Clinics that close diseased leg veins with focused ultrasound, through the skin and without surgery, need a mobile treatment cart. A small medical device maker will build it in its own workshop. One operator wheels it to the couch, sets the treatment head on the leg and watches the vein on a screen. The head must then stay where it was put, while the focus moves along the vein by itself between pulses of about 8 s. The patient is awake, so the head must come off the leg by hand after an emergency stop or a mains failure.

Three things are given:
- a therapy transducer, 56 mm across and 18 mm deep, with a 128-element imaging array in its middle
- a single-use water balloon, whose bead is 3 mm wide and 2.5 mm deep
- a 17-inch touchscreen with VESA 100 holes

The cart is wiped with disinfectant every day, and gel and water drip on it. Cables must not hang from the arm where they can catch.

| Need | Target or limit |
|---|---|
| Built per year | 20 |
| Mass | 120 kg at most |
| Floor space, castors at any angle | 900 x 1,150 mm at most |
| Reach past one side of the cabinet, beam straight down | 400 mm or more |
| Height of the tip there | 750 to 1,000 mm |
| Powered height change | 200 mm or more, at 20 mm/s |
| Payload at the tip | 1.5 kg |
| Push on the skin, any direction | 30 N |
| Automatic travel of the focus | ±15 mm on three axes, ±80° about the beam |
| Head can be freed without mains | 15 s or more |
| Push on the handle; load on the front rail | 200 N each |
| Supply | 230 V, 900 W |
| Coupling water | 10 °C, 0.5 bar |
| Electrical safety | IEC 60601-1 |

## Design

**What the targets ask**

The hard cases are the stretched arm, a 30 N push at its tip, and a patient who must be freed without mains. Masses below are estimates until parts are weighed: 23.8 kg of arm, head and probe, 11.7 kg of column.

**1. The hand places the head; motors move only the focus**

A fully powered arm would need a motor, a gearbox and contact sensing at every joint, beside an awake patient. A purely manual arm would need the operator after every 8 s pulse. I split the task. Five hand-set joints have brakes that close when the buttons on the probe are released. Four small servo axes in the head then move the focus.

**2. Arm lengths from the reach**

The shoulder lies 300 mm from the elbow. The head's centre lies 205 mm across and 380 mm along from there. Stretched, that is 300 + √(205² + 380²) = 732 mm from the column, or 452 mm past the cabinet's side. The tip hangs 366 mm under the head's centre.

With the forearm level, the lift takes the tip from 794 to 1,044 mm. For 750 mm the forearm dips 7° and still reaches 449 mm past the side.

**3. A screw lifts the column**

A gas spring suits one load only, and would still need a lock and a drive. A Tr20x4 screw with a 24 V, 120 W gearmotor lifts 35.5 kg plus the payload: 37 kg x 9.81 = 363 N, against 1,000 N rated. The thread's angle is 4.0°, below the friction angle of 5.7° (friction 0.1), so the column stays up without power. Its stroke is 250 mm.

The stretched arm puts about 124 N m on the column. The guide blocks are 100 mm apart on two rails, so each takes about 620 N. The 110 x 3 mm stainless tube sees 124 N m / 26,300 mm³ = 5 MPa.

**4. Tooth brakes in two sizes of joint**

A 30 N sideways push at up to 1.12 m, with the beam level, asks at most 34 N m of the shoulder. The pitch joint, with the head's weight balanced, still holds push and payload: 44.7 N x 0.74 m = 33 N m, and about 4 N m more when the probe is tilted. A friction brake with the same 270 N spring at 37 mm radius would hold 270 x 0.037 x 0.4 = 4 N m. Fine face teeth hold 60 N m. At the wrist, 44.7 N x 0.386 m plus 5 N m of imbalance is 22 N m, against 30 N m.

The price is that a joint settles by up to half a tooth, 0.625°. With the arm stretched and the beam level, that is 12 mm at the tip from the shoulder, 9 from the elbow and 4 from the tilt: 25 mm, more than the stages' 20 can trim out. The wrist is therefore set last, by its own button on the probe, after the ball knob opposite has freed the arm; this leaves 20 - 4 = 16 mm sideways. In depth the arm can still be 8 + 5 = 13 mm off, so the controller must block the beam until the head is set with 15 mm left each way on every stage; how many tries that takes is to be tested.

Shoulder, elbow and pitch share one cartridge: a hollow 42CrMo4 shaft on preloaded taper rollers. Twist and tilt share a smaller one on sealed angular contact bearings. Pins in arc slots end each range.

**5. A spring carries the head**

Head, probe and yoke load the pitch axis with about 36 N m. Without balance, whoever frees it would hold some 95 N at the head. A bought cam-and-spring unit, adjustable from 30 to 45 N m, follows the cosine of the pitch. Twist and tilt cross in the head's centre, so they have no spring.

**6. Three stages and a spindle inside the head**

Each stage runs ±20 mm on miniature rails, with a 20 W servo on an 8 x 2 ball screw. With the beam level, the heaviest stage load is estimated at 48 N; push and payload add 44.7 N, which makes 93 N of 100 N rated, before drag. That is too close to count until the stages are weighed and tested. The probe turns ±90° through a 35:1 gearbox and a 16:48 belt, 105:1 in all.

A silicone boot closes the head's underside. Its rolling fold gives the skin 100 mm for a farthest span of 96 mm, so the stages need not stretch it.

**7. Cables through the joints**

The bus, imaging bundle and therapy coax lie side by side: 2 x 5.4 + 4.5 = 15.3 mm, inside the smallest shaft bore of 17 mm. Leads to the stages cross in free loops between clips. On the arm and head, only the movement sensor's short lead and the balloon's tubes run outside. Clips must hold both to the covers, with no more slack than the joints, the stages and the probe's turn need, or they can catch. Where the clips sit and how long each loop must be has to be worked out; until then, the brief's need for cables that can't catch is missed here.

**8. A steel frame under formed skins**

A skin that carried the column would need thick, tooled mouldings, too much for 20 carts a year. A welded S235 frame takes the loads instead, and ABS shells about 3 mm thick close it.

- Ribs 32 mm deep stiffen the 4 mm base plate and tie the castors together.
- The rail is 25 x 2 mm tube. 200 N at its corner, 220 mm from the arm, gives 44 N m / 770 mm³ = 57 MPa.
- The handle's stem is 70 x 26 mm nylon. 200 N x 210 mm / 7,900 mm³ = 5 MPa.

**9. Water stays out of the probe**

Two ports in the nose lead to ducts through the transducer, clear of the dry cable bore. An O-ring, a potted plug and two lead seals shut that bore. The four shell screws also open into it, so their threads must seal too, which a leak test has to show. The pumps and the 100 W cooler sit in a bay with a gasketed surround, whose sill falls outward.

**10. Stop, release and supply**

An isolation transformer feeds a 24 V supply, with separate outputs for motion and computing, and a 48 V supply for the amplifier. The stop button's two relays cut the motors and the beam. The arm brakes and release buttons hang on a 2 kJ capacitor unit. Three 24 W and two 18 W brakes draw 108 W, so it lasts 18 s for the brakes alone.

**Making, at 20 a year**

- Frame: laser-cut and bent S235, welded and coated. Flat outlines need no tooling.
- Shells and side panels: vacuum-formed ABS, trimmed on a router. Ribs, tongues and feet are bonded behind them.
- Arm and head covers, handle and collar: sintered PA12. Most covers have 2.5 mm walls, with screw bosses built in.
- Links, plates and stages: 6061-T6, mostly milled; the yoke is bent from 5052 sheet. Shoulders 2 mm high locate the rails.
- Housings, shafts, neck and nose: turned.
- Boot: silicone, pressed in a two-part mould.
- Bought: motors, brakes, encoders, bearings, rails, screws, castors, transducer, screen, and the electronics except three boards of our own.

**Assembly and service**

1. Weld the frame; fit castors.
2. Fit the lift drive, guide, lead screw and column.
3. Fit transformer, supplies, loaded shelves and pump bay.
4. Close the front and rear shells; add collar, screen, rail and handle.
5. Build the joint cartridges on the bench, then the arm from the shoulder outward, drawing the harness through.
6. Build the stages with their first loops clipped, and hang them. Fit boot and neck, clip the last loop, and close the head.
7. Push on the probe; its plug connects itself.
8. Fit the covers; hook in the side panels and screw them from below.

For service, the side panels come off with two screws each. Brakes and encoders unclamp from the shaft tails.

**Check against the brief**

| Target | Verdict |
|---|---|
| 20 a year | Not shown: one forming tool per shell or panel and one mould for the boot suit it, but the workshop's hours per cart must be worked out |
| Mass 120 kg | **Missed**: 97 + 4 + 11.7 + 23.8 = about 136 kg |
| Floor space | Met: 815 x 1,032 mm |
| Reach 400 mm | Met: 449 mm at 750 mm height, 452 mm at 1,000 mm |
| Tip height | Met: 794 to 1,044 mm by the lift, 748 mm with the forearm dipped |
| Powered height | Met: 250 mm at 20 mm/s rated |
| Payload 1.5 kg | Met by calculation at lift and brakes; stages to be tested |
| Push 30 N | Brakes met, payload included: 37 of 60 N m, 22 of 30 N m; stages to be tested |
| Focus travel | Met with the stages centred: ±20 mm, ±90°. **Missed** on one side after a trim of more than 20 - 15 = 5 mm, with nothing left at worst; the beam must then stay blocked until the head is set again |
| Release 15 s | To be tested: 18 s by calculation for the brakes alone, less what the controllers draw |
| Handle and rail 200 N | Met by calculation at stem and tube; the other pieces and the welds to be tested |
| 230 V, 900 W | To be tested: amplifier 350, computing 180, cooler and pumps 130, fans 8 and servos 70 make 738 W with lift and arm at rest, before supply losses. Lift and freed brakes would add up to 120 + 108 W and pass 900 W, so the controller must cut the beam as soon as the lift or a release button is pressed |
| Water 10 °C, 0.5 bar | To be tested |
| Disinfectant, gel and drips | Not shown: ABS and PA12 must be tried with the clinics' disinfectant, and the covers' 1 mm gaps with dripping water |
| Given parts | Seats match: transducer 56 x 18 mm, balloon bead 3 x 2.5 mm, screen VESA 100; the balloon's grip to be tested |
| Cables that can't catch | **Missed** until clips hold the sensor's lead and the balloon's tubes |
| IEC 60601-1 | To be tested |

Tipping: the cabinet's 97 kg at 265 mm holds 252 N m. The whole arm and payload, counted at full reach, pull 116 N m. Slopes are still to be tested.

Weak spots, all still open:
- The excess mass is mostly in the cabinet. Its frame, about 42 kg of steel, must be welded from aluminium half as thick again, with steel pads for the side panels' magnets; that saves about 20 kg and brings the cart to some 116 kg. This is close to the limit, so the parts must be weighed, and stiffness and tipping worked out again.
- The twist axis is up to 5 N m out of balance, about 20 N in the hand that frees it. A counterweight would cost mass, so the buyer must be asked whether operators can hold that; the answer isn't in yet.
- Nothing stops the arm from being swung into the screen or the cabinet. Fingers could be crushed there, so the controller must follow the arm by the joints' encoders and stop the lift while a hand still fits between. Soft pads must also cover the places that a hand-swung arm can strike; these have to be found over the joints' whole ranges.
- Once the capacitors are empty, the brakes stay shut until mains returns. Until then the brief's release by hand is missed. That could trap the patient, so the shoulder and pitch brakes need a hand release that works without current. How it reaches them, inside the column and the forearm, has to be worked out.

The model that follows doesn't yet have the aluminium frame, the soft pads, the hand release, the clips for the sensor's lead and the balloon's tubes, or the controller's rules for beam, lift and power. All of them must be made before its release.

design.py (build123d, millimetres) builds the pieces and their assembly, and ends with product, the parts list, where each made piece names the folder of its shop programs. Its other words: bodies: what moves as one, the first standing still; joins: how the copies of a body hold; joints: a tree, each at 0 in the pose drawn; stops: copies that meet at the end of a range; couples: gears, screws, belts and cables; rolls: how it runs on the floor; cables: drawn only; order: each copy with the way it comes from, and how far; show: about six seconds of the product at work; along: threaded on before the wire is fixed; bends: pressed aside as the other moves; yearly: how many are made in a year; spec: the ratings, loads, sizes and flows of such a product; turn: leaves its place by turning; drives: what moves each axis; tools: tool points with their payload; unit: two parts of one bought reducer or screw. Part 1 of 6:

FILE: design.py
"""Cart for focused ultrasound treatment of leg veins: a powered column lift, a hand-set arm with five brakes, and a head with four servo axes."""
import math
from collections import defaultdict, namedtuple
from functools import cache

from build123d import *


# ---------------------------------------------------------------- sizes: cabinet
SHEET, FRONT_SHEET = 3, 2.9                              # walls of the formed shells
BELLY = 400                                              # height of the cabinet's fullest section
SIDE_X, SIDE_Y, SIDE_PLAN_R, SIDE_UP_R = 280, 110, 6000, 9000
FRONT_Y, FRONT_PLAN_R, FRONT_UP_R = -260, 900, 2500
REAR_Y, REAR_PLAN_R, REAR_UP_R = 602, 1500, 3850
DECK_Z, DECK_Y, DECK_CROSS_R, DECK_LONG_R = 1040, 350, 1400, 2450
FRONT_CORNER, REAR_CORNER, DECK_EDGE = 40, 22, 12
SEAM_Y, SEAM, NIB_X, NIB_R = -8, 1, 170, 30              # where the two shells meet, and the gap between covers
PANEL_FRONT = [(-160, 100), (-179, 480), (-120, 954)]    # three points (y, z) on each edge of a side panel
PANEL_TOP, PANEL_REAR, PANEL_CORNER = (170, 983), [(487, 990), (541, 430), (530, 100)], 25
SCOOP = [(-260.5, 410), (-248.5, 580), (-224.5, 770)]    # the facet under the connector eye
PLINTH_R, PLINTH_TOP, PLINTH_FLARE, PLINTH_FOOT = 86, 1035, 24, 992
COLLAR_TOP, COLLAR_TOP_R, COLLAR_LONG, WING_WIDE, WING_HIGH, WING_END = 1068, 79, 12, 20, 8, 252
EYE_HALF, EYE_Z, EYE_TOP, EYE_BOTTOM, EYE_LEAN, EYE_Y = 122, 772, 806, 718, 7.5, -229
EYE_BOSSES, BROW_HALF = [(-90, 0), (90, 0)], 106
EARTH_PIN_AT, FOOT_SOCKET_AT, PROBE_SOCKET_AT, PROBE_SOCKET = (-68, -7), (-44, -7), (22, -7), (58, 22)
BUTTON_Y, BUTTON_X, STOP_HOLE, BUTTON_HOLE, PANEL_PLAY, LAMP_Z, LAMP_HOLE, LAMP_LEAD = -145, 56, 22, 16, 0.4, 1019, 14, (0, -68)
LAMP_FACE_Y = SEAM_Y - PLINTH_R - 1
RAIL_D, RAIL_WALL, RAIL_HALF, RAIL_Y, RAIL_Z, RAIL_LEG, RAIL_BEND, RAIL_RISE = 25, 2, 226, -325, 942, 106, 55, 7
HOOK_X, HOOK_WIDE, HOOK_SCREWS = -105, 62, [(x, z) for x in (-20, 20) for z in (-16.5, 16.5)]
HANDLE_PATH = [(0, 650, 1158), (110, 642, 1157), (195, 618, 1151), (232, 594, 1136), (237, 572, 1106), (235, 550, 1074)]
GRIP_PATH, HANDLE_SEAM = [(0, 634, 1131), (120, 620, 1129), (234, 578, 1115)], 36

# ---------------------------------------------------------------- sizes: frame and rack
BASE_Z, BASE_T, TOP_Z, TOP_T = 159, 4, 952, 3
BASE_TOP, TOP_TOP = BASE_Z + BASE_T, TOP_Z + TOP_T
HEM_Z = BASE_TOP + SEAM
CASTORS = [(x, y) for y in (-235, 575) for x in (-305, 305)]
WHEEL_D, CASTOR_TRAIL, CASTOR_LOBE, STEM_PROUD = 125, 40, 45, 16.5
PAD_T, KEEL_X, KEEL_DEEP, KEEL_YS, CROSS_KEEL_YS = 8, 200, 32, (-255, 595), (-235, -50, 575)      # the ladder of ribs under the base plate, and the castors' pads
CASTOR_Z, CASTOR_STEM = BASE_Z - PAD_T, PAD_T + BASE_T + STEM_PROUD
POST, POST_WALL, POST_X, POST_YS = 25, 2, 195, (-115, 185, 455)
POST_OUT, POST_IN = POST_X + POST / 2, POST_X - POST / 2
SHELF_ZS, SHELF_Y0, SHELF_Y1, SHELF_T, SHELF_LIP, SHELF_BOLT, SHIM = (380, 660), 168, 472, 2, 30, 18, 1
SHELF_HALF = POST_IN - SHIM
BAY_Y, BAY_Z, BAY_WIDE, BAY_HIGH, BAY_DEEP, BAY_T, BAY_BOLT_ZS = 35, 735, 340, 270, 45, 2, (615, 855)
PUMP_SPOTS, PUMP_SCREWS, COOLER_SPOT, COOLER_SCREWS, SENSOR_SPOT = [(-97, -20), (-17, -20)], [(0, -48), (0, 48)], (80, 0), [(0, -92), (0, 92)], (-57, 75)
BAY_WINDOW, VENT_ZS, VENT_YS, VENT = (290, 240), range(500, 860, 30), (290, 400), (90, 11)
BAY_THROAT, SURROUND_T, GASKET_WIDE, GASKET_T, GASKET_GAP = (276, 226), 2.5, 6, 3, 2
PANEL_FOOT_YS, PANEL_FOOT, PANEL_SCREW_IN, PANEL_TONGUES, TONGUE_LAP = (-60, 280), (50, 26, 45), 15, [(70, 975), (380, 990)], 9
PANEL_PIVOT, PANEL_SWING = (261, 973), 6                 # a panel is hooked in at its top and swung shut
RIB_ZS, RIB_T, RIB_DEEP, RIB_LEG, MAGNET_D, MAGNET_T, MAGNET_PROUD = {"lower": 300, "upper": 906}, 16, 14, 18, 12, 6, 1.5
FRONT_MOUNT_Z, FRONT_BOSSES, REAR_MOUNT_Z, REAR_BOSSES = 897, [(-46, -5), (46, -5)], 908, [(x, y) for x in (-24, 24) for y in (-22, 22)]
BOSS_D, BOSS_LONG, FRONT_TONGUE, REAR_TONGUE, GUSSET_X = 16, 14, 200, 280, 30
RAIL_GUSSET_Y, RAIL_GUSSET_TURN, RAIL_GUSSET_LOW = -118, 38, 875
CLEAT_SCREWS = {"front": [(-70, -218), (70, -218)], "rear": [(-70, 560), (70, 560)]}
FANS, FAN_SCREWS = [(-138, 20), (138, 20)], [(x, y) for x in (-52.5, 52.5) for y in (-52.5, 52.5)]
TRANSFORMER_AT, SUPPLIES, SUPPLY_SCREWS = (0, 320), [(-140, 320), (140, 320)], [(0, -112), (0, 112)]
BACKUP_AT, BACKUP, BACKUP_SCREWS = (135, -130), (70, 100, 60), [(0, -57), (0, 57)]
INLET_AT, INLET_SCREWS, INLET_BODY = (160, 568, 215), [(-24, 0), (24, 0)], (34, 44)
IMAGER_AT, AMPLIFIER_AT, COMPUTER_AT, MAIN_BOARD_AT = (-75, 320), (110, 320), (-80, 320), (108, 320)
UNIT_SCREWS = [(x, y) for x in (-40, 40) for y in (-80, 80)]
MAIN_BOARD, MAIN_BOARD_SCREWS, BOARD_T, BOARD_LIFT = (130, 210), [(x, y) for x in (-60, 60) for y in (-100, 0, 100)], 1.6, 8
EARTH_STUDS, LUG_BARREL = [(110, 500), (-79, -150)], 11
STRAP_T, STRAP_Z = 3, 759
BEAM_YS, BEAM_HALF, BEAM_LEG, BEAM_DEEP = {"front": 100, "rear": DECK_Y}, 205, 30, 38
LOOP_X, HARNESS_Z, BUSH_D, BUSH_LONG, CRUSH_D = -150, 590, 20, 14, 8
GROMMET_HOLE, SLEEVE_D, SLEEVE_FLANGE, SLEEVE_LIP, CLEAT_T, HANDLE_SEAT = 12, 9, 15, 1.5, 6, 14

# ---------------------------------------------------------------- sizes: lift and screen
COLUMN_D, COLUMN_WALL, COLUMN_FOOT, COLUMN_SEAM = 110, 3, 600, 1237
LIFT_RANGE = (-60, 190)
MAST_Y, MAST_HALF, MAST_DEEP, MAST_T = 118, 105, 42, 4
LIFT_RAIL_X, LIFT_RAIL_Z, LIFT_RAIL_LONG, LIFT_PLATE_T, LIFT_BLOCK_HIGH = 90, 740, 420, 12, 28      # size 15 profile rails
LIFT_RAIL_SCREWS, LIFT_BLOCK_SCREWS = [(0, z) for z in (-180, -60, 60, 180)], [(x, z) for x in (-13, 13) for z in (-13, 13)]
LIFT_PLATE_SCREWS, LIMIT_SPOTS = [(x, z) for x in (-62, 62) for z in (-180, 0, 180)], [(35, -192), (35, 192)]
CLAMP_ZS, CLAMP_HIGH, CLAMP_SCREW_X = (625, 725), 40, 63
LIFT_STOP, LIFT_STOP_SCREWS, SENSING_GAP = (50, 15, 40), [(-14, 0), (14, 0)], 1.5
STOOL_TOP, STOOL_HALF, STOOL_DEEP, STOOL_T, BELL_HIGH, BELL_PCD, LIFT_MOTOR_PCD, LIFT_NUT_PCD = 404, 66, 56, 6, 70, 90, 46, 44
MOTOR_PLATE_SCREWS, BEARING_CAP_SCREW_PCD = [(x, y) for x in (-52, 52) for y in (-48, 48)], 52
FOOT_T, FOOT_CABLE_AT = 10, (-40, 0)
PILLAR_PCD = 136
SCREEN_AT, SCREEN_TURN, SCREEN_LEAN, SCREEN_RANGE = (-295, 15, 1175), -81.5, 2.5, (0, 20)
SCREEN_SIZE, GLASS_SIZE, SCREEN_BACK, SCREEN_PIVOT = (383, 316), (338, 270), 40, (0, 67, -25)
VESA_100 = [(x, y) for x in (-50, 50) for y in (-50, 50)]
SCREEN_ARM_RAMP, SCREEN_ARM_RELIEF = (-135, -45), 152
SCREEN_ARM_TOP, SCREEN_FORK_TOP, SCREEN_FORK_OPEN, SCREEN_LEAD = 1090, 1111, 114, [(-68, 0), (-190, 20)]

# ---------------------------------------------------------------- sizes: arm
UPPER, FORE, WRIST = 300, 205, 380                       # shoulder to elbow, elbow to twist axis, pitch axis to head centre
SHOULDER_Z, ARM_Z, LINK_HIGH, LINK_FLOOR = 1289, 1220, 40, 15
PITCH_X, TWIST_Y, TILT_X, WRIST_T = 54, 134, 126, 12      # output faces of the pitch, twist and tilt cartridges
POSE = dict(shoulder=34.5, elbow=-41.5, pitch=16.5, twist=42, tilt=2)
LIMITS = dict(shoulder=(-90, 90), elbow=(-130, 130), pitch=(-30, 90), twist=(-90, 90), tilt=(-60, 60))
WALL = 2.5                                               # printed covers
HOOD_R, HOOD_FAR_R, HOOD_WEB, HOOD_LOW, HOOD_HIGH, HOOD_RISE, HOOD_RAMP = 59, 63, 54, 1249, 155, 35, (64, 234)
HOOD_SCREWS, TRAY_SCREWS, DOME_R, DOME_HIGH, DOME_SPIGOT = [(UPPER / 2, -35), (UPPER / 2, 35)], [(100, 0), (200, 0)], 49, 31, 52
DOME_MAGNETS, SMALL_MAGNET_D, SMALL_MAGNET_T = [(-36, 0), (36, 0)], 6, 3
TEE_R, TEE_LOW, TEE_TOP, TEE_SEAM, TEE_SCREWS = 60, -59, 62, 79, [(-28, 16), (0, 32)]
FORE_R, FORE_END, BRANCH_R, CUFF_R, CUFF_Y, FORE_DRAIN, YOKE_DRAIN = 57, 58, 56, 62, 130, (0, -31), (150, 13)
TEE_BLEND, BRANCH_BLEND = 10, 15
BARREL_LONG, WRIST_TUBE, FORE_SCREW_XS = 78, 51, (-108, -68)
YOKE_T, YOKE_HALF, YOKE_KNEE, YOKE_TURN, YOKE_BEND = 12, 36, 70, 55, 30
YOKE_COVER_HALF, YOKE_COVER_SWELL, ROOT_R, PIVOT_R, PIVOT_SEAMS, CAP_END = 44, 1.8, 55, 50, (143, 170), 222
YOKE_SCREWS, CAP_SCREWS = [(153, 70), (53, 240)], [(0, -40), (0, 40)]
PIN_PROUD, DOWEL_D, DOWEL_LONG, HOUSING_DOWEL_TURN = 7, 4, 12, 120
DATUM_WIDE, DATUM_HIGH = 3, 2                            # milled shoulders that rails and servo mounts are pushed against

# Joint cartridges. All lengths count down from the output face.
Cartridge = namedtuple("Cartridge", "name bore pilot face_d face_t face_pcd face_m journal race wide first second nut_d nut_t tail end flange_d seat body length pcd m pin_r pin_d pin_long brake_t brake_pcd brake_m encoder_d encoder_t seal_d seal_t")
LARGE = Cartridge("Large", 20, 36, 64, 10, 50, 6, 35, 55, 14, 12, 38, 52, 8, 30, 130, 104, 24, 80, 72, 92, 5, 42, 10, 24, 32, 69, 4, 56, 10, 60, 7)
SMALL = Cartridge("Small", 17, 30, 54, 8, 42, 5, 30, 47, 9, 9, 26, 45, 7, 25, 80, 90, 21, 68, 44, 78, 4, 37, 8, 20, 28, 58, 3, 50, 7, 0, 0)      # its bearings have their own seals

# ---------------------------------------------------------------- sizes: head and probe (z along the beam, from the tilt axis)
DOME = [(134, 0), (133.5, 30), (130.5, 62), (125, 95), (118, 122), (108, 141), (88, 155), (50, 163), (0, 165)]
BAND = [(134, 0), (133, -20), (130, -43), (123.5, -68)]
HEAD_SCREW_R, HEAD_SCREW_ANGLES, HEAD_SCREW_LEAN, LUG_PCD = 125, (73, 133, 193, 253, 313), 8, 220
POCKET_MOUTH, POCKET_MOUTH_Z = (3.8, 15), -36            # half axes of the oval that leaves a land of 1 mm where a screw's pocket runs out
RING_TOP, RING_LIT, RING_LOW, RING_R, RING_BORE, RING_PCD = -68, -79, -95, 129, 111, 232
BEAD, BEAD_TOP, BEAD_LOW = 0.8, -81, -84
BOOT_R, BOOT_T, NECK_TOP, NECK_R, NECK_LOW, NECK_LOW_R, NECK_SPIGOT, NECK_SCREW_Z = 127, 2, -129, 56, -179, 45, 50, -148
FOLD_R, FOLD_TOP, FOLD_GAP = 110, -78, 4                 # the boot's rolling fold
MEMBRANE, BOOT_SQUEEZED, NECK_RING_T, NECK_RING_PCD, QUILL_FLAT = 0.6, 1.6, 2, 84, 21
TURN_PIN_D, TURN_PIN_LONG, TURN_PIN_Z, TURN_PIN_FROM, TURN_POCKET_R, TURN_POCKET_DEEP = 8, 12, -172.5, 13, 28.5, 11.5
STROKE, TURN_RANGE, PROBE_TURN = 20, (-90, 90), -24
CHASSIS_Z, CHASSIS_R, PLATE_T, GUIDE_HIGH = -30, 117, 8, 13                                         # stages
X_GUIDE, Y_GUIDE, Z_GUIDE, X_EDGE, Y_EDGE = 60, 42, 40, 75, 57
X_TOP = CHASSIS_Z + GUIDE_HIGH + PLATE_T
Y_TOP = X_TOP + GUIDE_HIGH + PLATE_T
SLIDE_Z, SLIDE_HIGH = 62, 40
SLIDE_TOP, SLIDE_LOW = SLIDE_Z + SLIDE_HIGH / 2, SLIDE_Z - SLIDE_HIGH / 2
GUIDE_SCREWS, BLOCK_SCREWS = [(0, -37.5), (0, 37.5)], [(x, y) for x in (-10, 10) for y in (-10, 10)]      # size 12 miniature rails
SERVO_HIGH, SERVO_SIDE, SERVO_BACK, NUT_FACE, MOUNT_T, CARRIER_LONG = 15, 18, 14, 38, 8, 20
SERVO_SCREWS, NUT_SCREWS, MOUNT_SCREWS, TAB_SCREWS = [(x, y) for x in (-11.5, 11.5) for y in (-11.5, 11.5)], [(-11, 0), (11, 0)], [(-5, 0), (5, 0)], [(0, -4.5), (0, 4.5)]
LUG_SCREWS, LUG_T, LUG_HALF, LUG_HIGH = [(y, 8.5) for y in (-19, 0, 19)], 11, 26, 9
WALL_SCREWS, BRACKET_SCREWS, BRACKET_T = [(y, 0) for y in (-26, 0, 26)], [(116, -24), (116, 24)], 20
TURN_MOTOR_AT, TURN_MOTOR_SCREWS, PULLEY_D, PINION_D, BELT_Z, BELT_WIDE = (-44, 0), [(0, -13), (0, 13)], 45.8, 15.3, 88, 9
TURN_MOTOR_D, TURN_SHAFT_D, TURN_SHAFT_FLAT = 32, 6, 2.5
QUILL_D, QUILL_WALL, QUILL_LOW, SPINDLE_D, SPINDLE_BORE, SPINDLE_TOP, SPINDLE_LOW = 45, 5, -165, 25, 16, 102, -200
PULLEY_TOP, CIRCLIP_T, CIRCLIP_GROOVE_D, CIRCLIP_GROOVE_WIDE = BELT_Z + BELT_WIDE + 1, 1.2, 23.9, 1.3      # circlip DIN 471 25 x 1.2
SOCKET_SEAT, SOCKET_TOP, PROBE_PLUG_TOP, PROBE_PLUG_LOW, PLUG_KEY_AT, LEAD_HOLE = 17, -186, -206, -214, (0, 9.5), 5.5
BUTTON_LEADS = [(-0.7, 0), (0.7, 0)]
CLIP_EYES, CLIP_WALL, CLIP_WIDE, CLIP_TAB = {5: 6, 10: 10.6}, 1.5, 9, 0.8      # P-clips: each size's eye as the leads squeeze its lining
CLIP_POST_FLATS, CLIP_POST_THREAD, SLIDE_POST_AT = 7, 8, (-22, -25.5)          # M4 hexagon spacers under the clips
HEAD_BOARD_AT, HEAD_BOARD, HEAD_BOARD_SCREWS = (0, 75), (124, 56), [(x, y) for x in (-57, 57) for y in (-23, 23)]
PROBE = [(38, -181), (37, -189), (30, -204), (28, -222), (28, -270), (31, -294), (37, -309)]
LOOP, LOOP_D = [(26, -191), (45, -195), (58, -212), (63, -242), (61, -272), (51, -293), (28, -301)], 13
STRIPE, GIRDLE_R, GIRDLE_LOW, NOSE_TOP, TIP, CORE_D, CORE_FLANGE, NOSE_PCD = 12, 39, -323, -319, -366, 36, 72, 59
NOSE_GROOVE_R, NOSE_GROOVE_WIDE, NOSE_RIB_R, NOSE_RIB_WIDE = 34.5, 3, 37, 2.5
APERTURE, BOWL_R, BOWL_HIGH, ARRAY, ARRAY_BACK = 56, 37, 18, (11, 38), 30
PORTS, PORT_D, DUCT_D, DUCT_R = [(-59, -339), (121, -345)], 2.5, 2, 26      # the liquid's two ways: angle and height of each mouth
RELEASE_Z, RELEASE_BACK, SHELL_SCREW_ZS, SHELL_SCREW_TURN, PROBE_SCREW_Z, LEAD_ANGLE, LEAD_SWING = -218, 20.5, (-246, -276), -18, -190, 16, 55

TIGHT_SHAFT, TIGHT_BORE = 0.024, 0.04                    # seats of the joints' adjustable bearings, m6 and P7 in aluminium
THRUST_FIT = 0.01                                        # seats of the lift's 3202 bearing, k6 and K7
PITCH_OF = {2.5: 0.45, 3: 0.5, 4: 0.7, 5: 0.8, 6: 1, 8: 1.25}
CLEAR = {2.5: 2.9, 3: 3.4, 4: 4.5, 5: 5.5, 6: 6.6, 8: 9}
HEAD_D = {2.5: 4.5, 3: 5.5, 4: 7, 5: 8.5, 6: 10, 8: 13}
KEY = {2.5: 2, 3: 2.5, 4: 3, 5: 4, 6: 5, 8: 6}

# ---------------------------------------------------------------- features
ADD, CUT, COMMON = Mode.ADD, Mode.SUBTRACT, Mode.INTERSECT
HERE, MIDDLE = Location(), [(0, 0)]
FLIP = Rot(180, 0, 0)


def facing(origin, normal, across):
    """A face's frame: z out of the face, x along "across"."""
    return Location(Plane(origin, x_dir=across, z_dir=normal))


ON_X, ON_Y = facing((0, 0, 0), (1, 0, 0), (0, 1, 0)), facing((0, 0, 0), (0, -1, 0), (1, 0, 0))      # sketches in (y, z) and in (x, z)


def sin(degrees):
    return math.sin(math.radians(degrees))


def cos(degrees):
    return math.cos(math.radians(degrees))


def polar(r, degrees):
    return r * cos(degrees), r * sin(degrees)


def circle_of(count, pcd, first=0):
    return [polar(pcd / 2, first + 360 * k / count) for k in range(count)]


def around(centres, spots):
    return [(a + x, b + y) for a, b in centres for x, y in spots]


def outline(*points):
    """A sketch through points (x, y); a third size rounds that corner, or chamfers it if negative."""
    with BuildSketch() as sketch:
        Polygon(*[p[:2] for p in points], align=None)
        for x, y, size in (p for p in points if len(p) == 3):
            corner = sketch.vertices().sort_by_distance((x, y, 0))[0]
            fillet(corner, size) if size > 0 else chamfer(corner, -size)
    return sketch.sketch


def rounded(wide, high, radius, spots=MIDDLE):
    with BuildSketch() as sketch:
        with Locations(*spots):
            RectangleRounded(wide, high, radius)
    return sketch.sketch


def blended(circles, boxes, radius):
    """Circles (x, y, r) and boxes (x0, x1, y0, y1) as one sketch, its inside corners rounded."""
    with BuildSketch() as sketch:
        for x, y, r in circles:
            with Locations((x, y)):
                Circle(r)
        for x0, x1, y0, y1 in boxes:
            with Locations(((x0 + x1) / 2, (y0 + y1) / 2)):
                Rectangle(x1 - x0, y1 - y0)
        face = sketch.face()
        inner = [v for v in face.vertices() if sum(face.is_inside((v.X + dx, v.Y + dy, 0)) for dx, dy in circle_of(24, 1, 4)) > 12]
        if inner:
            fillet(inner, radius)
    return sketch.sketch


def bent(points, thick, radius):
    """The section of a sheet whose outer side runs through points and turns right at each."""
    ways = [(Vector(b) - Vector(a)).normalized() for a, b in zip(points, points[1:])]
    normals = [Vector(w.Y, -w.X) for w in ways]
    inner = [Vector(p) + (a + b) * (thick / (1 + a.dot(b))) for p, a, b in zip(points, normals[:1] + normals, normals + normals[-1:])]
    inner = [(p.X, p.Y) for p in reversed(inner)]
    return outline(points[0], *[(*p, radius + thick) for p in points[1:-1]], points[-1], inner[0], *[(*p, radius) for p in inner[1:-1]], inner[-1])


def prism(sketch, z0, z1, on=HERE, mode=ADD):
    extrude(on * Pos(0, 0, min(z0, z1)) * sketch, abs(z1 - z0), dir=Plane(on).z_dir, mode=mode)


def turned(profile, on=HERE, mode=ADD):
    """Revolves a sketch, or points (r, z), about z."""
    sketch = outline(*profile) if isinstance(profile, list) else profile
    revolve(on * ON_Y * sketch, Axis(on.position, Plane(on).z_dir), mode=mode)


def block(x0, x1, y0, y1, z0, z1, on=HERE, mode=ADD):
    with Locations(on * Pos((x0 + x1) / 2, (y0 + y1) / 2, (z0 + z1) / 2)):
        Box(abs(x1 - x0), abs(y1 - y0), abs(z1 - z0), mode=mode)


def rod(d, z0, z1, spots=MIDDLE, on=HERE, mode=ADD):
    with Locations(*[on * Pos(x, y, (z0 + z1) / 2) for x, y in spots]):
        Cylinder(d / 2, abs(z1 - z0), mode=mode)


def hole(d, z0, z1, spots=MIDDLE, on=HERE):
    rod(d, z0, z1, spots, on, CUT)


def tapped(m, depth, spots, on=HERE):
    """Blind threads down from a face; the core hole goes three pitches deeper."""
    hole(m, -depth, 1, spots, on)
    hole(round(m - PITCH_OF[m], 1), -depth - 3 * PITCH_OF[m], -depth, spots, on)


def sunk(m, sink, depth, spots, on=HERE):
    """Counterbored holes for cap screws, down from a face."""
    hole(CLEAR[m], -depth, 0, spots, on)
    hole(HEAD_D[m] + 1, -sink, 0, spots, on)


def hexagon(flats):
    with BuildSketch() as sketch:
        RegularPolygon(flats / 2, 6, major_radius=False)
    return sketch.sketch


def curve_to_axis(points, inset=0):
    """Half a section for revolving: a smooth curve through points (r, z), moved in by inset and closed along the axis."""
    with BuildSketch() as sketch:
        with BuildLine():
            tips = [Vector(p) for p in points]
            for k, p in enumerate(points):
                way = (Vector(points[min(k + 1, len(points) - 1)]) - Vector(points[max(k - 1, 0)])).normalized()
                side = Vector(-way.Y, way.X) * (-1 if way.Y < 0 else 1)
                tips[k] += (Vector(0, -1) if p[0] == 0 else Vector(-1, 0) if k in (0, len(points) - 1) else side) * inset
            Spline(*tips)
            Polyline(tips[-1], *[(0, p.Y) for p in (tips[-1], tips[0]) if p.X > 0], tips[0])
        make_face()
    return sketch.sketch


# ---------------------------------------------------------------- frames of the links and of the mounting faces
def link_frames(shoulder, elbow, pitch, twist, tilt):
    upper = Rot(0, 0, shoulder)
    tee = upper * Pos(UPPER, 0, ARM_Z) * Rot(0, 0, elbow)
    fore = tee * Pos(FORE, 0, 0) * Rot(-pitch, 0, 0)
    yoke = fore * Pos(0, -WRIST, 0) * Rot(0, twist, 0)
    return {"column": HERE, "upper arm": upper, "elbow": tee, "forearm": fore, "yoke": yoke, "head": yoke * Rot(tilt, 0, 0)}


LINK = link_frames(**POSE)
HEAD = LINK["head"]
PROBE_AT = HEAD * Rot(0, 0, PROBE_TURN)
ELBOW_Z = SHOULDER_Z - LARGE.seat - ARM_Z
ROOT_Y = WRIST - TWIST_Y
BARREL_X = PITCH_X + LARGE.seat - FORE
WRIST_X, WRIST_Y = BARREL_X + BARREL_LONG, SMALL.seat - TWIST_Y
YOKE_X = TILT_X + SMALL.seat

# Each joint: its cartridge, the link that holds the housing and its frame there, the link on the shaft and its frame there.
Joint = namedtuple("Joint", "size holder seat carrier face")
JOINTS = dict(
    shoulder=Joint(LARGE, "column", Pos(0, 0, SHOULDER_Z), "upper arm", Pos(0, 0, SHOULDER_Z)),
    elbow=Joint(LARGE, "upper arm", Pos(UPPER, 0, ARM_Z + ELBOW_Z) * Rot(0, 0, 180) * FLIP, "elbow", Pos(0, 0, ELBOW_Z) * FLIP),
    pitch=Joint(LARGE, "forearm", facing((PITCH_X - FORE, 0, 0), (-1, 0, 0), (0, sin(30), -cos(30))), "elbow", facing((PITCH_X, 0, 0), (-1, 0, 0), (0, 1, 0))),
    twist=Joint(SMALL, "forearm", facing((0, -TWIST_Y, 0), (0, -1, 0), (-1, 0, 0)), "yoke", facing((0, ROOT_Y, 0), (0, -1, 0), (1, 0, 0))),
    tilt=Joint(SMALL, "yoke", facing((TILT_X, 0, 0), (-1, 0, 0), (0, 0, 1)), "head", facing((TILT_X, 0, 0), (-1, 0, 0), (0, 1, 0))))


def wall_mount(apex, radius, z, out):
    """A frame on the middle of the front (out = -1) or rear wall: y up along it, z out of it."""
    lean = math.degrees(math.asin((z - BELLY) / radius))
    return facing((0, apex - out * radius * (1 - cos(lean)), z), (0, out * cos(lean), sin(lean)), (-out, 0, 0)) * Pos(0, 0, 1)


FRONT_MOUNT, REAR_MOUNT = wall_mount(FRONT_Y, FRONT_UP_R, FRONT_MOUNT_Z, -1), wall_mount(REAR_Y, REAR_UP_R, REAR_MOUNT_Z, 1)
BRACE = REAR_MOUNT * facing((0, -38, -BOSS_LONG - TOP_T), (0, 1, 0), (1, 0, 0))
EYE = Pos(0, EYE_Y, EYE_Z) * Rot(-EYE_LEAN, 0, 0) * ON_Y
STRAP = Pos(0, POST_YS[0] - POST / 2, STRAP_Z) * ON_Y
RAIL = Pos(0, RAIL_Y, RAIL_Z) * Rot(RAIL_RISE, 0, 0)
HOOK = Pos(HOOK_X, RAIL_Y, RAIL_Z)
BAY = Pos(POST_OUT, BAY_Y, BAY_Z) * ON_X
INLET = facing(INLET_AT, (0, 1, 0), (-1, 0, 0))
LIFT_FACE = Pos(0, MAST_Y - LIFT_PLATE_T, LIFT_RAIL_Z) * ON_Y
CLAMP_BACK = MAST_Y - LIFT_PLATE_T - LIFT_BLOCK_HIGH
LIFT_STOP_SPOTS = [(0, z + side * (CLAMP_HIGH + LIFT_STOP[1]) / 2 + limit - LIFT_RAIL_Z) for z, side, limit in zip(CLAMP_ZS, (-1, 1), LIFT_RANGE)]
PILLARS = circle_of(4, PILLAR_PCD, 45)
SCREEN = Pos(SCREEN_AT) * Rot(0, 0, SCREEN_TURN) * Rot(-SCREEN_LEAN, 0, 0)
SCREEN_AXIS = Pos((SCREEN * Pos(SCREEN_PIVOT)).position) * Rot(0, 0, SCREEN_TURN)
SCREEN_POST = (SCREEN_AXIS.position.X, SCREEN_AXIS.position.Y)
HOOD_TOP = Pos(sum(HOOD_RAMP) / 2, 0, HOOD_LOW + HOOD_HIGH + HOOD_RISE / 2) * Rot(0, -math.degrees(math.atan(HOOD_RISE / (HOOD_RAMP[1] - HOOD_RAMP[0]))), 0)

# Stage guides (y along the rail, z out of the plate) and servos (z along the screw, y out of the plate), in the head's frame.
GUIDES = dict(x=[Pos(0, y, CHASSIS_Z) * Rot(0, 0, 90) for y in (-X_GUIDE, X_GUIDE)], y=[Pos(x, 0, X_TOP) for x in (-Y_GUIDE, Y_GUIDE)],
              z=[facing((Y_EDGE, y, SLIDE_Z), (-1, 0, 0), (0, -1, 0)) for y in (-Z_GUIDE, Z_GUIDE)])
SERVOS = dict(x=facing((-SERVO_BACK, -X_EDGE - SERVO_SIDE, CHASSIS_Z + SERVO_HIGH), (1, 0, 0), (0, 1, 0)),
              y=facing((-Y_EDGE - SERVO_SIDE, SERVO_BACK, X_TOP + SERVO_HIGH), (0, -1, 0), (1, 0, 0)),
              z=facing((Y_EDGE - SERVO_HIGH, 0, SLIDE_Z + NUT_FACE), (0, 0, -1), (0, -1, 0)))
MOUNT_FOOT = facing((0, -SERVO_HIGH, MOUNT_T / 2), (0, -1, 0), (1, 0, 0))
TAB_SEAT = facing((SERVO_SIDE + 7, GUIDE_HIGH + PLATE_T - SERVO_HIGH, NUT_FACE + 9), (0, 1, 0), (-1, 0, 0))
WALL_SEAT = Pos(Y_EDGE, 0, Y_TOP - PLATE_T / 2) * ON_X
HOMES = dict(x=Pos(-70, 45, CHASSIS_Z), y=Pos(-22, 52, X_TOP), z=facing((Y_EDGE, -20.5, 100), (-1, 0, 0), (0, -1, 0)))
MOTION_BOARD = Pos(*HEAD_BOARD_AT, CHASSIS_Z - PLATE_T) * FLIP
LEAD_SOCKET = Rot(0, 0, LEAD_ANGLE) * Pos(RING_R, 0, RING_LIT + 4.5) * ON_X * Rot(0, 0, LEAD_SWING)
SHELL_SCREWS = Rot(0, 0, SHELL_SCREW_TURN) * ON_X
HEAD_SCREWS = [Rot(0, 0, angle) * Pos(HEAD_SCREW_R, 0, 0) * Rot(0, -HEAD_SCREW_LEAN, 0) for angle in HEAD_SCREW_ANGLES]

# The clips of the stages' service loops: size, body, seat in the head's frame (x along the leads, y toward the eye) and the post's height
Clip = namedtuple("Clip", "size body seat post", defaults=[0])
CLIPS = {"x fixed": Clip(5, "head", Pos(-10, 97, CHASSIS_Z)),
         "x moving": Clip(5, "x stage", Pos(0, X_EDGE - 6, X_TOP)),
         "y fixed": Clip(5, "head", Pos(101, -26, CHASSIS_Z) * Rot(0, 0, 90), 60),
         "y moving": Clip(5, "y stage", facing((Y_EDGE + PLATE_T, -13, 100), (1, 0, 0), (0, -1, 0))),
         "z feed": Clip(10, "head", Pos(84, 56, CHASSIS_Z) * Rot(0, 0, -90), 25),
         "z fixed": Clip(10, "head", Pos(54, 83, CHASSIS_Z) * Rot(0, 0, 5), 60),
         "turn motor": Clip(5, "z stage", Pos(*SLIDE_POST_AT, SLIDE_TOP) * Rot(0, 0, 180)),
         "z moving": Clip(10, "z stage", Pos(*SLIDE_POST_AT, SLIDE_TOP + CLIP_TAB) * Rot(0, 0, 30), 35)}


# ---------------------------------------------------------------- cabinet
@cache
def behind(apex, out, along, r_along, r_across, span, sweep, depth):
    """All that lies behind one doubly curved wall."""
    apex, out, along = Vector(apex), Vector(out), Vector(along)
    sag, turn = r_along - math.sqrt(r_along ** 2 - span ** 2), math.degrees(sweep / r_across)
    axis = Axis(apex - out * r_across, along)
    with BuildPart() as part:
        with BuildSketch(Plane(apex, x_dir=along, z_dir=along.cross(out))):
            with BuildLine():
                Bezier((-span, -sag), (0, sag / (weight := 1 - sag / r_along)), (span, -sag), weights=[1, weight, 1])
                Polyline((span, -sag), (span, -depth), (-span, -depth), (-span, -sag))
            make_face()
        revolve(axis=axis, revolution_arc=2 * turn)
    return part.part.rotate(axis, -turn)


def under_deck(inset):
    return behind((0, DECK_Y, DECK_Z - inset), (0, 0, 1), (1, 0, 0), DECK_CROSS_R - inset, DECK_LONG_R - inset, 350, 1300, 1300)


def within_side(side, inset):
    return behind((side * (SIDE_X - inset), SIDE_Y, BELLY), (side, 0, 0), (0, 1, 0), SIDE_PLAN_R - inset, SIDE_UP_R - inset, 600, 900, 700)


def within_front(inset):
    return behind((0, FRONT_Y + inset, BELLY), (0, -1, 0), (1, 0, 0), FRONT_PLAN_R - inset, FRONT_UP_R - inset, 350, 1300, 1100)


def within_rear(inset):
    return behind((0, REAR_Y - inset, BELLY), (0, 1, 0), (1, 0, 0), REAR_PLAN_R - inset, REAR_UP_R - inset, 350, 1300, 1100)


@cache
def cabinet(inset):
    """The cabinet's body, inset from its outside."""
    with BuildPart() as part:
        add(under_deck(inset))
        for wall in (within_side(1, inset), within_side(-1, inset), within_front(inset), within_rear(inset)):
            add(wall, mode=COMMON)
        split(bisect_by=Plane.XY.offset(60 - inset))
        for front, radius in ((True, FRONT_CORNER), (False, REAR_CORNER)):
            fillet([e for e in part.edges() if e.length > 600 and 300 < e.center().Z < 800 and (e.center().Y < 0) == front], radius - inset)
        fillet([e for e in part.edges() if e.center().Z > 900], DECK_EDGE - inset)
    return part.part


@cache
def front_body(inset):
    """The cabinet with the facet in its front and the column's plinth."""
    (y0, z0), (y1, z1), (y2, z2) = [(y + inset, z) for y, z in SCOOP]
    r, flare = PLINTH_R - inset, PLINTH_FLARE + inset
    with BuildPart() as part:
        add(cabinet(inset))
        with BuildSketch(Plane.YZ):
            with BuildLine():
                ThreePointArc((y0, z0), (y1, z1), (y2, z2))
                Polyline((y2, z2), (y2 - 20, z2 + 20), (y0 - 20, z0), (y0, z0))
            make_face()
        extrude(amount=200, both=True, mode=CUT)
        turned([(0, 975), (r + flare + 4, 975), (r + flare + 4, PLINTH_FOOT - inset), (r, PLINTH_FOOT - inset, flare), (r, COLLAR_TOP), (0, COLLAR_TOP)], Pos(0, SEAM_Y, 0))
    return part.part


@cache
def panel_outline(grow):
    """A side panel seen from the side (y, z), grown all round."""
    with BuildSketch() as sketch:
        with BuildLine():
            ThreePointArc(*PANEL_FRONT)
            ThreePointArc(PANEL_FRONT[-1], PANEL_TOP, PANEL_REAR[0])
            ThreePointArc(*PANEL_REAR)
            Line(PANEL_REAR[-1], PANEL_FRONT[0])
        make_face()
        fillet(sketch.vertices().filter_by(lambda v: v.Y > 900), PANEL_CORNER)
        if grow:
            offset(amount=grow)
    return sketch.sketch


def lens(grow=0, top=EYE_TOP, bottom=EYE_BOTTOM):
    """The connector eye seen from the front (x, z)."""
    with BuildSketch() as sketch:
        for crown, mode in ((top, ADD), (bottom, COMMON)):
            radius = ((EYE_HALF + 3) ** 2 + (crown - EYE_Z) ** 2) / (2 * (crown - EYE_Z))
            with Locations((0, crown - radius)):
                Circle(abs(radius) + grow, mode=mode)
        fillet(sketch.vertices(), 2.5 + grow)
    return sketch.sketch


def collar_plan(radius):
    with BuildSketch() as sketch:
        with Locations((0, SEAM_Y + COLLAR_LONG / 2)):
            SlotCenterToCenter(COLLAR_LONG, 2 * radius, rotation=90)
    return sketch.sketch


def open_sides():
    for side in (-1, 1):
        prism(panel_outline(SEAM), side * 200, side * 350, ON_X, CUT)


def before_seam():
    """The front shell's room in plan; two nibs keep the seam's gap even."""
    with BuildSketch() as sketch:
        with Locations((0, SEAM_Y - SEAM - 200)):
            Rectangle(800, 400)
        with Locations(*[(x, SEAM_Y - 0.2 - NIB_R) for x in (-NIB_X, NIB_X)]):
            Circle(NIB_R)
    return sketch.sketch


@cache
def make_front_shell():
    with BuildPart() as part:
        add(front_body(0))
        add(front_body(FRONT_SHEET), mode=CUT)
        prism(before_seam(), HEM_Z, PLINTH_TOP - SEAM / 2, mode=COMMON)
        open_sides()
        prism(lens(SEAM), 150, 300, ON_Y, CUT)
        hole(BOSS_D + 5, -20, 20, FRONT_BOSSES, FRONT_MOUNT)
        hole(STOP_HOLE + 4, TOP_TOP + 15, COLLAR_TOP, [(0, BUTTON_Y)])
        hole(BUTTON_HOLE + 4, TOP_TOP + 15, COLLAR_TOP, [(-BUTTON_X, BUTTON_Y), (BUTTON_X, BUTTON_Y)])
        hole(LAMP_HOLE, 70, 120, [(0, LAMP_Z)], ON_Y)
    return part.part


def inlet_window():
    return rounded(66, 54, 6, [(INLET_AT[0], INLET_AT[2])])


@cache
def make_rear_shell():
    with BuildPart() as part:
        add(cabinet(0))
        add(cabinet(SHEET), mode=CUT)
        block(-400, 400, SEAM_Y, 700, HEM_Z, COLLAR_TOP, mode=COMMON)
        open_sides()
        prism(collar_plan(COLLAR_TOP_R), TOP_TOP, COLLAR_TOP, mode=CUT)
        hole(BOSS_D + 5, -20, 20, REAR_BOSSES, REAR_MOUNT)
        prism(inlet_window(), -700, -500, ON_Y, CUT)
    return part.part


def side_panel(side):
    """Stands on the base plate. Two tongues hook behind the shell, two screws lock its feet from below, and magnets keep it from drumming."""
    with BuildPart() as part:
        add(within_side(side, 0))
        prism(panel_outline(0), side * 200, side * 350, ON_X, COMMON)
        add(within_side(side, SHEET), mode=CUT)
        split(bisect_by=Plane.XY.offset(BASE_TOP))
    return part.part


@cache
def make_left_panel():
    return side_panel(-1)


def panel_windows():
    """The pump bay's window and the air outlets (y, z)."""
    return [rounded(*BAY_WINDOW, 20, [(BAY_Y, BAY_Z)]), rounded(*VENT, 5, [(y, z) for y in VENT_YS for z in VENT_ZS])]


@cache
def make_right_panel():
    with BuildPart() as part:
        add(side_panel(1))
        for window in panel_windows():
            prism(window, 200, 350, ON_X, CUT)
    return part.part


GLUE = 0.05                                              # bond line behind the shells


def rib_lean(level):
    return math.degrees(math.asin((RIB_ZS[level] - BELLY) / SIDE_UP_R))


def rib_frame(side, level):
    """On a side panel's outer face and square to it."""
    return Pos(side * (SIDE_X - SIDE_UP_R), SIDE_Y, BELLY) * Rot(0, -side * rib_lean(level), 0) * Pos(side * SIDE_UP_R, 0, 0)


def rib_reach(level):
    return round(SIDE_UP_R - (POST_OUT + MAGNET_PROUD - SIDE_X + SIDE_UP_R) / cos(rib_lean(level)), 1)


def magnet_seats(side, level):
    z = (rib_frame(side, level) * Pos(-side * rib_reach(level), 0, 0)).position.Z
    return [facing((side * POST_OUT, y, z), (side, 0, 0), (0, 1, 0)) for y in POST_YS]


@cache
def make_panel_rib(side, level):
    """Bonded across a side panel; the magnets in its three legs hold on the posts."""
    edges = [y - SIDE_Y + half for y in POST_YS for half in (-RIB_LEG / 2, RIB_LEG / 2)]
    foot, back = -side * rib_reach(level), lambda y: -side * round(SHEET + RIB_DEEP + y ** 2 / (2 * SIDE_PLAN_R))
    bays = [corner for a, b in (edges[1:3], edges[3:5]) for corner in ((foot, a), (back(a), a, 12), (back(b), b, 12), (foot, b))]
    with BuildPart() as part:
        prism(outline((0, edges[0]), (foot, edges[0]), *bays, (foot, edges[-1]), (0, edges[-1])), -RIB_T / 2, RIB_T / 2)
        rod(2 * (SIDE_PLAN_R - SHEET - GLUE), -RIB_T, RIB_T, on=Pos(-side * SIDE_PLAN_R, 0, 0) * Rot(0, 0, 90), mode=COMMON)
        for seat in magnet_seats(side, level):
            hole(MAGNET_D + 0.1, 0, MAGNET_T, on=rib_frame(side, level).inverse() * seat)
    return part.part


def wall_frame(side, y, z):
    """On a side panel's inner face, with x out of the cabinet."""
    turn = math.degrees(math.asin((y - SIDE_Y) / SIDE_PLAN_R))
    lean = math.degrees(math.asin((z - BELLY) / (SIDE_UP_R - SIDE_PLAN_R * (1 - cos(turn)))))
    upright = Pos(0, SIDE_Y, BELLY) * Rot(0, 0, 90 - 90 * side) * Pos(SIDE_X - SIDE_UP_R, 0, 0) * Rot(0, -lean, 0)
    return upright * Pos(SIDE_UP_R - SIDE_PLAN_R, 0, 0) * Rot(0, 0, side * turn) * Pos(SIDE_PLAN_R - SHEET - 2 * GLUE, 0, 0)


def foot_frames(side):
    """Upright on the base plate, against a side panel."""
    walls = [Plane(wall_frame(side, y, BASE_TOP)) for y in PANEL_FOOT_YS]
    return [facing((wall.origin.X, wall.origin.Y, BASE_TOP), (0, 0, 1), (wall.x_dir.X, wall.x_dir.Y, 0)) for wall in walls]


PANEL_SCREWS = [tuple((foot * Pos(-PANEL_SCREW_IN, 0, 0)).position)[:2] for side in (-1, 1) for foot in foot_frames(side)]


@cache
def make_panel_foot():
    """Bonded to a side panel; a screw through the base plate goes into its insert."""
    wide, deep, high = PANEL_FOOT
    lean = high * (BELLY - BASE_TOP - high / 2) / SIDE_UP_R
    with BuildPart() as part:
        prism(outline((0, 0), (lean, high), (-4, high), (-4, 22, 6), (-deep, 22, 3), (-deep, 0, -1)), -wide / 2, wide / 2, ON_Y)
        hole(7, 0, 10, [(-PANEL_SCREW_IN, 0)])
        hole(6.2, 0, 18, [(-PANEL_SCREW_IN, 0)])
    return part.part


@cache
def make_panel_tongue():
    """Bonded to a side panel's top; it hooks behind the shell's rim."""
    with BuildPart() as part:
        prism(outline((0, -30), (0, TONGUE_LAP - 3), (-1.5, TONGUE_LAP), (-5, TONGUE_LAP), (-5, -30, -2)), -20, 20, ON_Y)
    return part.part


def throat(grow):
    return rounded(BAY_THROAT[0] + 2 * grow, BAY_THROAT[1] + 2 * grow, 16 + grow)


@cache
def make_bay_surround():
    """Lines the right panel's window down to the pump bay's wall. Its sill falls outward, so that a spill runs down the outside."""
    back, front, t = BAY_T + GASKET_GAP, SIDE_X - POST_OUT, SURROUND_T
    mouth = lambda grow: rounded(BAY_WINDOW[0] + 2 * grow, BAY_WINDOW[1] + 2 * grow, 20 + grow)
    funnel = lambda grow: [BAY * Pos(0, 0, back) * throat(grow), BAY * Pos(0, 0, front) * mouth(grow)]
    with BuildPart() as part:
        prism(mouth(12), BAY_DEEP, front, BAY)
        add(within_side(1, SHEET + t), mode=CUT)
        loft(funnel(t), ruled=True)
        prism(throat(GASKET_WIDE), back, back + t, BAY)
        loft(funnel(0), ruled=True, mode=CUT)
        add(within_side(1, SHEET + GLUE), mode=COMMON)
    return part.part


@cache
def make_bay_gasket():
    """Squeezed by a third."""
    with BuildPart() as part:
        prism(throat(GASKET_WIDE), -GASKET_T, 0)
        prism(throat(0), -GASKET_T, 0, mode=CUT)
    return part.part


def beam_lean(end):
    return math.degrees(math.asin((DECK_Y - BEAM_YS[end]) / DECK_LONG_R))


def beam_frame(end):
    """On the deck's crown and square to it."""
    return Pos(0, DECK_Y, DECK_Z - DECK_LONG_R) * Rot(beam_lean(end), 0, 0) * Pos(0, 0, DECK_LONG_R) * ON_Y


@cache
def make_deck_beam(end):
    """Bonded under the deck; its legs stand on the top plate."""
    foot = -math.floor(10 * (beam_frame(end).position.Z - TOP_TOP - RIB_T / 2 * sin(beam_lean(end))) / cos(beam_lean(end))) / 10
    half = [(BEAM_HALF, 0), (BEAM_HALF, foot), (BEAM_HALF - BEAM_LEG, foot), (BEAM_HALF - BEAM_LEG, -BEAM_DEEP, 12)]
    with BuildPart() as part:
        prism(outline(*half[::-1], *[(-x, *rest) for x, *rest in half]), -RIB_T / 2, RIB_T / 2)
        rod(2 * (DECK_CROSS_R - SHEET - GLUE), -RIB_T, RIB_T, [(0, -DECK_CROSS_R)], mode=COMMON)
    return part.part


@cache
def make_cleat(end):
    """Bonded inside a shell's foot and screwed to the base."""
    y, out = CLEAT_SCREWS[end][0][1], -1 if end == "front" else 1
    within, wall = (within_front, FRONT_SHEET) if end == "front" else (within_rear, SHEET)
    with BuildPart() as part:
        block(-95, 95, y - out * 10, y + out * 60, BASE_TOP, BASE_TOP + 45)
        add(within(wall + 5), mode=CUT)
        block(-95, 95, y - out * 10, y + out * 60, BASE_TOP, BASE_TOP + CLEAT_T)
        add(within(wall + GLUE), mode=COMMON)
        hole(SLEEVE_D + 0.3, BASE_TOP, BASE_TOP + CLEAT_T, CLEAT_SCREWS[end])
    return part.part


@cache
def make_collar():
    with BuildPart() as wings:
        block(-WING_END, WING_END, SEAM_Y, SEAM_Y + WING_WIDE, TOP_TOP, COLLAR_TOP)
        add(under_deck(-WING_HIGH), mode=COMMON)
        prism(outline((-135, 1000), (135, 1000), (135, 1012), (100, 1020, 30), (70, COLLAR_TOP - 4), (-70, COLLAR_TOP - 4), (-100, 1020, 30), (-135, 1012)), -SEAM_Y - WING_WIDE, -SEAM_Y, ON_Y)
        prism(collar_plan(PLINTH_R), 990, PLINTH_TOP)
        block(-300, 300, -200, SEAM_Y, 900, COLLAR_TOP, mode=CUT)
        add(under_deck(-0.6), mode=CUT)
    with BuildPart() as part:
        loft([Pos(0, 0, PLINTH_TOP) * collar_plan(PLINTH_R), Pos(0, 0, COLLAR_TOP) * collar_plan(COLLAR_TOP_R)], ruled=True)
        fillet(part.edges().group_by(Axis.Z)[-1], 2)
        add(wings.part)
        prism(collar_plan(COLLAR_TOP_R - 3), 980, COLLAR_TOP - 10, mode=CUT)
        rod(14, TOP_TOP, COLLAR_TOP - 10, PILLARS)
        hole(COLUMN_D + 4, TOP_TOP, COLLAR_TOP)
        hole(COLUMN_D + 8, COLLAR_TOP - 5, COLLAR_TOP)
        hole(SLEEVE_D + 0.3, TOP_TOP, COLLAR_TOP, PILLARS[1:3])
        hole(9, TOP_TOP, COLLAR_TOP, SCREEN_LEAD[:1])
        hole(7, TOP_TOP, TOP_TOP + 10, PILLARS[::3])
        hole(6.2, TOP_TOP, TOP_TOP + 18, PILLARS[::3])
    return part.part

@cache
def make_connector_eye():
    with BuildPart() as brow:
        prism(lens(), 200, 260, ON_Y)
        prism(lens(1, EYE_TOP - 10, EYE_BOTTOM - 10), 190, 270, ON_Y, CUT)
        add(within_front(-9), mode=COMMON)
        block(-BROW_HALF, BROW_HALF, -300, 0, EYE_BOTTOM, EYE_TOP, mode=COMMON)
    with BuildPart() as part:
        prism(lens(), 200, 260, ON_Y)
        block(-200, 200, -100, 100, 0, 60, EYE, CUT)
        add(brow.part)
        block(-200, 200, -100, 100, -60, -9, EYE, CUT)
        prism(outline((-76, 9, 3), (60, 9, 3), (60, -21, 3), (-8, -25, 200), (-76, -21, 3)), -3, 0.1, EYE, CUT)
        rod(11, STRAP_T, 95, EYE_BOSSES, STRAP * Pos(0, 4, 0))
        hole(2.8, STRAP_T, STRAP_T + 13, EYE_BOSSES, STRAP * Pos(0, 4, 0))
        hole(6.3, -10, 0, [EARTH_PIN_AT], EYE)
        hole(BUTTON_HOLE + PANEL_PLAY, -10, 0, [FOOT_SOCKET_AT], EYE)
        prism(rounded(*PROBE_SOCKET, 1, [PROBE_SOCKET_AT]), -10, 0, EYE, CUT)
    return part.part


# ---------------------------------------------------------------- rail, hook and handle
@cache
def make_rail_tube():
    with BuildPart() as part:
        with BuildLine():
            path = FilletPolyline((-RAIL_HALF, RAIL_LEG), (-RAIL_HALF, 0), (RAIL_HALF, 0), (RAIL_HALF, RAIL_LEG), radius=RAIL_BEND)
        with BuildSketch(Plane((-RAIL_HALF, RAIL_LEG, 0), z_dir=(0, -1, 0))):
            Circle(RAIL_D / 2)
            Circle(RAIL_D / 2 - RAIL_WALL, mode=CUT)
        sweep(path=path)
    return part.part


@cache
def make_rail_plug():
    r = RAIL_D / 2 - RAIL_WALL - 0.15
    with BuildPart() as part:
        turned([(0, -14), (r, -14, -1), (r, 0), (RAIL_D / 2, 0), (RAIL_D / 2, 11, 9), (0, 11)])
    return part.part


RAIL_PLATE_T, RAIL_ARM_T = 5, 12


@cache
def make_rail_plate():
    with BuildPart() as part:
        prism(rounded(130, 50, 7), 0, RAIL_PLATE_T)
        hole(CLEAR[6], 0, RAIL_PLATE_T, FRONT_BOSSES)
    return part.part


@cache
def make_rail_arm():
    """Drawn in (y, z) of the cart."""
    low, high = [(FRONT_MOUNT * Pos(0, up, RAIL_PLATE_T)).position for up in (-17, 19)]
    with BuildPart() as part:
        prism(outline((low.Y, low.Z), (high.Y, high.Z), (RAIL_Y + 9, RAIL_Z + 4), (RAIL_Y - 6, RAIL_Z - 5), (RAIL_Y - 6, RAIL_Z - 17, 3)), 0, RAIL_ARM_T)
        hole(RAIL_D, 0, RAIL_ARM_T, [(RAIL_Y, RAIL_Z)])
    return part.part


HOOK_SPLIT, HOOK_D = 0.5, 44


def hook_half(side):
    """One half of the split collar round the rail."""
    rod(HOOK_D, -HOOK_WIDE / 2, HOOK_WIDE / 2, on=ON_X)
    block(-40, 40, side * HOOK_SPLIT, side * 40, -40, 40, mode=COMMON)


@cache
def make_hook():
    """Clamps on the rail and carries the hand probe's lead."""
    with BuildPart() as part:
        hook_half(-1)
        prism(outline((-9, -17), (-HOOK_SPLIT, -17), (-HOOK_SPLIT, -23), (34, -23, 2), (34, -46), (28, -48), (22, -72, 14), (-4, -78, 2), (-4, -70, 2), (14, -66, 8), (18, -31, 4), (-9, -29, 3)),
              -HOOK_WIDE / 2, HOOK_WIDE / 2, ON_X)
        rod(14, -20, 24, [(0, -56)], ON_Y)
        prism(outline((-22, -42, 5), (0, -38, 30), (22, -42, 5), (9, -76, 8), (-9, -76, 8)), 22, 29, ON_Y)
        block(-14, 14, -8, 16, -72, -68)
        for side in (-1, 1):
            prism(outline((side * 26, -33), (side * 15, -33), (side * 26, -42)), -21, -10, ON_Y, CUT)
            prism(outline((23.6, -23), (24.4, -23), (24.4, -46), (18.4, -69), (17.6, -69), (23.6, -46)), side * (HOOK_WIDE / 2 - 0.6), side * 40, ON_X, CUT)
        hole(RAIL_D, -40, 40, on=ON_X)
        hole(2.2, 0, 10, HOOK_SCREWS, ON_Y)
    return part.part


@cache
def make_hook_cap():
    with BuildPart() as part:
        hook_half(1)
        hole(RAIL_D, -40, 40, on=ON_X)
        hole(3.2, -30, 0, HOOK_SCREWS, ON_Y)
        hole(6, -30, -4.5, HOOK_SCREWS, ON_Y)
    return part.part


def half_bar(points, sizes):
    """The right half of a bar along a curve through points and their mirror images; sizes: (share of the way from the middle, half depth, half height)."""
    path = Edge.make_spline([Vector(-x, y, z) for x, y, z in points[:0:-1]] + [Vector(p) for p in points])
    sections = []
    for share, deep, high in sizes:
        at, way = path.position_at((1 + share) / 2), path.tangent_at((1 + share) / 2)
        sections.append(Wire([Edge.make_ellipse(deep, high, Plane(at, x_dir=Vector(0, 0, 1).cross(way), z_dir=way))]))
    return Solid.make_loft(sections)


@cache
def make_push_handle():
    foot = REAR_MOUNT * Pos(0, 0, 15)
    bar = [*[(share, 18, 14) for share in (0, 0.05, 0.1, 0.2, 0.3)], (0.4, 18.3, 14.3), (0.5, 18.8, 15), (0.58, 19, 16), (0.66, 19, 17), (0.74, 18, 17), (0.82, 15.5, 15), (0.89, 13.5, 13),
           (0.94, 12.6, 12.2), (0.97, 11.8, 11.4), (0.99, 8.8, 8.5), (1, 4, 3.9)]
    with BuildPart() as seam:
        block(HANDLE_SEAM, HANDLE_SEAM + SEAM, 600, 700, HANDLE_PATH[0][2] - 15, 1200)
        add(half_bar(HANDLE_PATH, [(share, deep - 0.6, high - 0.6) for share, deep, high in bar[:4]]), mode=CUT)
    with BuildPart() as part:
        add(half_bar(HANDLE_PATH, bar))
        add(seam.part, mode=CUT)
        add(half_bar(GRIP_PATH, [(0, 11, 14), (0.25, 11, 14), (0.5, 11, 13.5), (0.75, 10, 12.5), (1, 8, 9)]))
        mirror(about=Plane.YZ)
        loft([foot * Pos(0, 40, 0) * Rot(-90, 0, 0) * rounded(70, 26, 8), Pos(0, 580, 1015) * rounded(66, 34, 12), Pos(0, 613, 1085) * rounded(62, 36, 13), Pos(0, 648, 1160) * rounded(62, 30, 12)])
        prism(rounded(78, 86, 12), 0, 30, REAR_MOUNT)
        hole(SLEEVE_D + 0.3, 0, HANDLE_SEAT, REAR_BOSSES, REAR_MOUNT)
        hole(SLEEVE_FLANGE + 0.6, HANDLE_SEAT, 60, REAR_BOSSES, REAR_MOUNT)
    return part.part


@cache
def make_screen_arm():
    fork_r = COLLAR_TOP_R - 1
    with BuildPart() as part:
        with BuildSketch() as plan:
            with Locations(SCREEN_POST):
                Circle(24)
            Circle(fork_r)
            make_hull()
        extrude(Pos(0, 0, COLLAR_TOP) * plan.sketch, SCREEN_FORK_TOP - COLLAR_TOP)
        hole(COLUMN_D + 6, COLLAR_TOP, SCREEN_FORK_TOP)
        prism(outline((0, 0), polar(120, -SCREEN_FORK_OPEN), (120, -120), (120, 120), polar(120, SCREEN_FORK_OPEN)), COLLAR_TOP, SCREEN_FORK_TOP, mode=CUT)
        prism(outline((-300, SCREEN_ARM_TOP), (SCREEN_ARM_RAMP[0], SCREEN_ARM_TOP), (SCREEN_ARM_RAMP[1], SCREEN_FORK_TOP), (SCREEN_ARM_RAMP[1], 1120), (-300, 1120)), -100, 100, ON_Y, CUT)
        for side in (-1, 1):
            block(40, 200, -9, 9, COLLAR_TOP, COLLAR_TOP + 4, Rot(0, 0, side * SCREEN_ARM_RELIEF), CUT)
        tapped(6, 22, PILLARS[1:3], Pos(0, 0, COLLAR_TOP) * FLIP)
        hole(CLEAR[8], COLLAR_TOP, SCREEN_ARM_TOP, [SCREEN_POST])
        with BuildSketch() as duct:                                     # for the screen's lead
            middle = (Vector(SCREEN_LEAD[0]) + Vector(SCREEN_LEAD[1])) / 2
            SlotCenterPoint(middle, SCREEN_LEAD[1], 9)
        prism(duct.sketch, COLLAR_TOP, COLLAR_TOP + 15, mode=CUT)
        hole(8.5, COLLAR_TOP, SCREEN_FORK_TOP, SCREEN_LEAD[1:])
    return part.part


# ---------------------------------------------------------------- welded frame
@cache
def make_base_plate():
    (x0, y0), (x1, y1) = CASTORS[0], CASTORS[-1]
    with BuildPart() as part:
        prism(blended([(x, y, CASTOR_LOBE) for x, y in CASTORS], [(-283, 283, y0 - 25, y1 + 25)], 60), 0, BASE_T)
        hole(13, 0, BASE_T, CASTORS)
        hole(112, 0, BASE_T, FANS)
        hole(CLEAR[8], 0, BASE_T, [TRANSFORMER_AT])
        hole(CLEAR[6], 0, BASE_T, CLEAT_SCREWS["front"] + CLEAT_SCREWS["rear"])
        hole(9, 0, BASE_T, PANEL_SCREWS)
        hole(4, 0, BASE_T, around(FANS, FAN_SCREWS) + around(SUPPLIES, SUPPLY_SCREWS) + around([BACKUP_AT], BACKUP_SCREWS) + EARTH_STUDS)
    return part.part
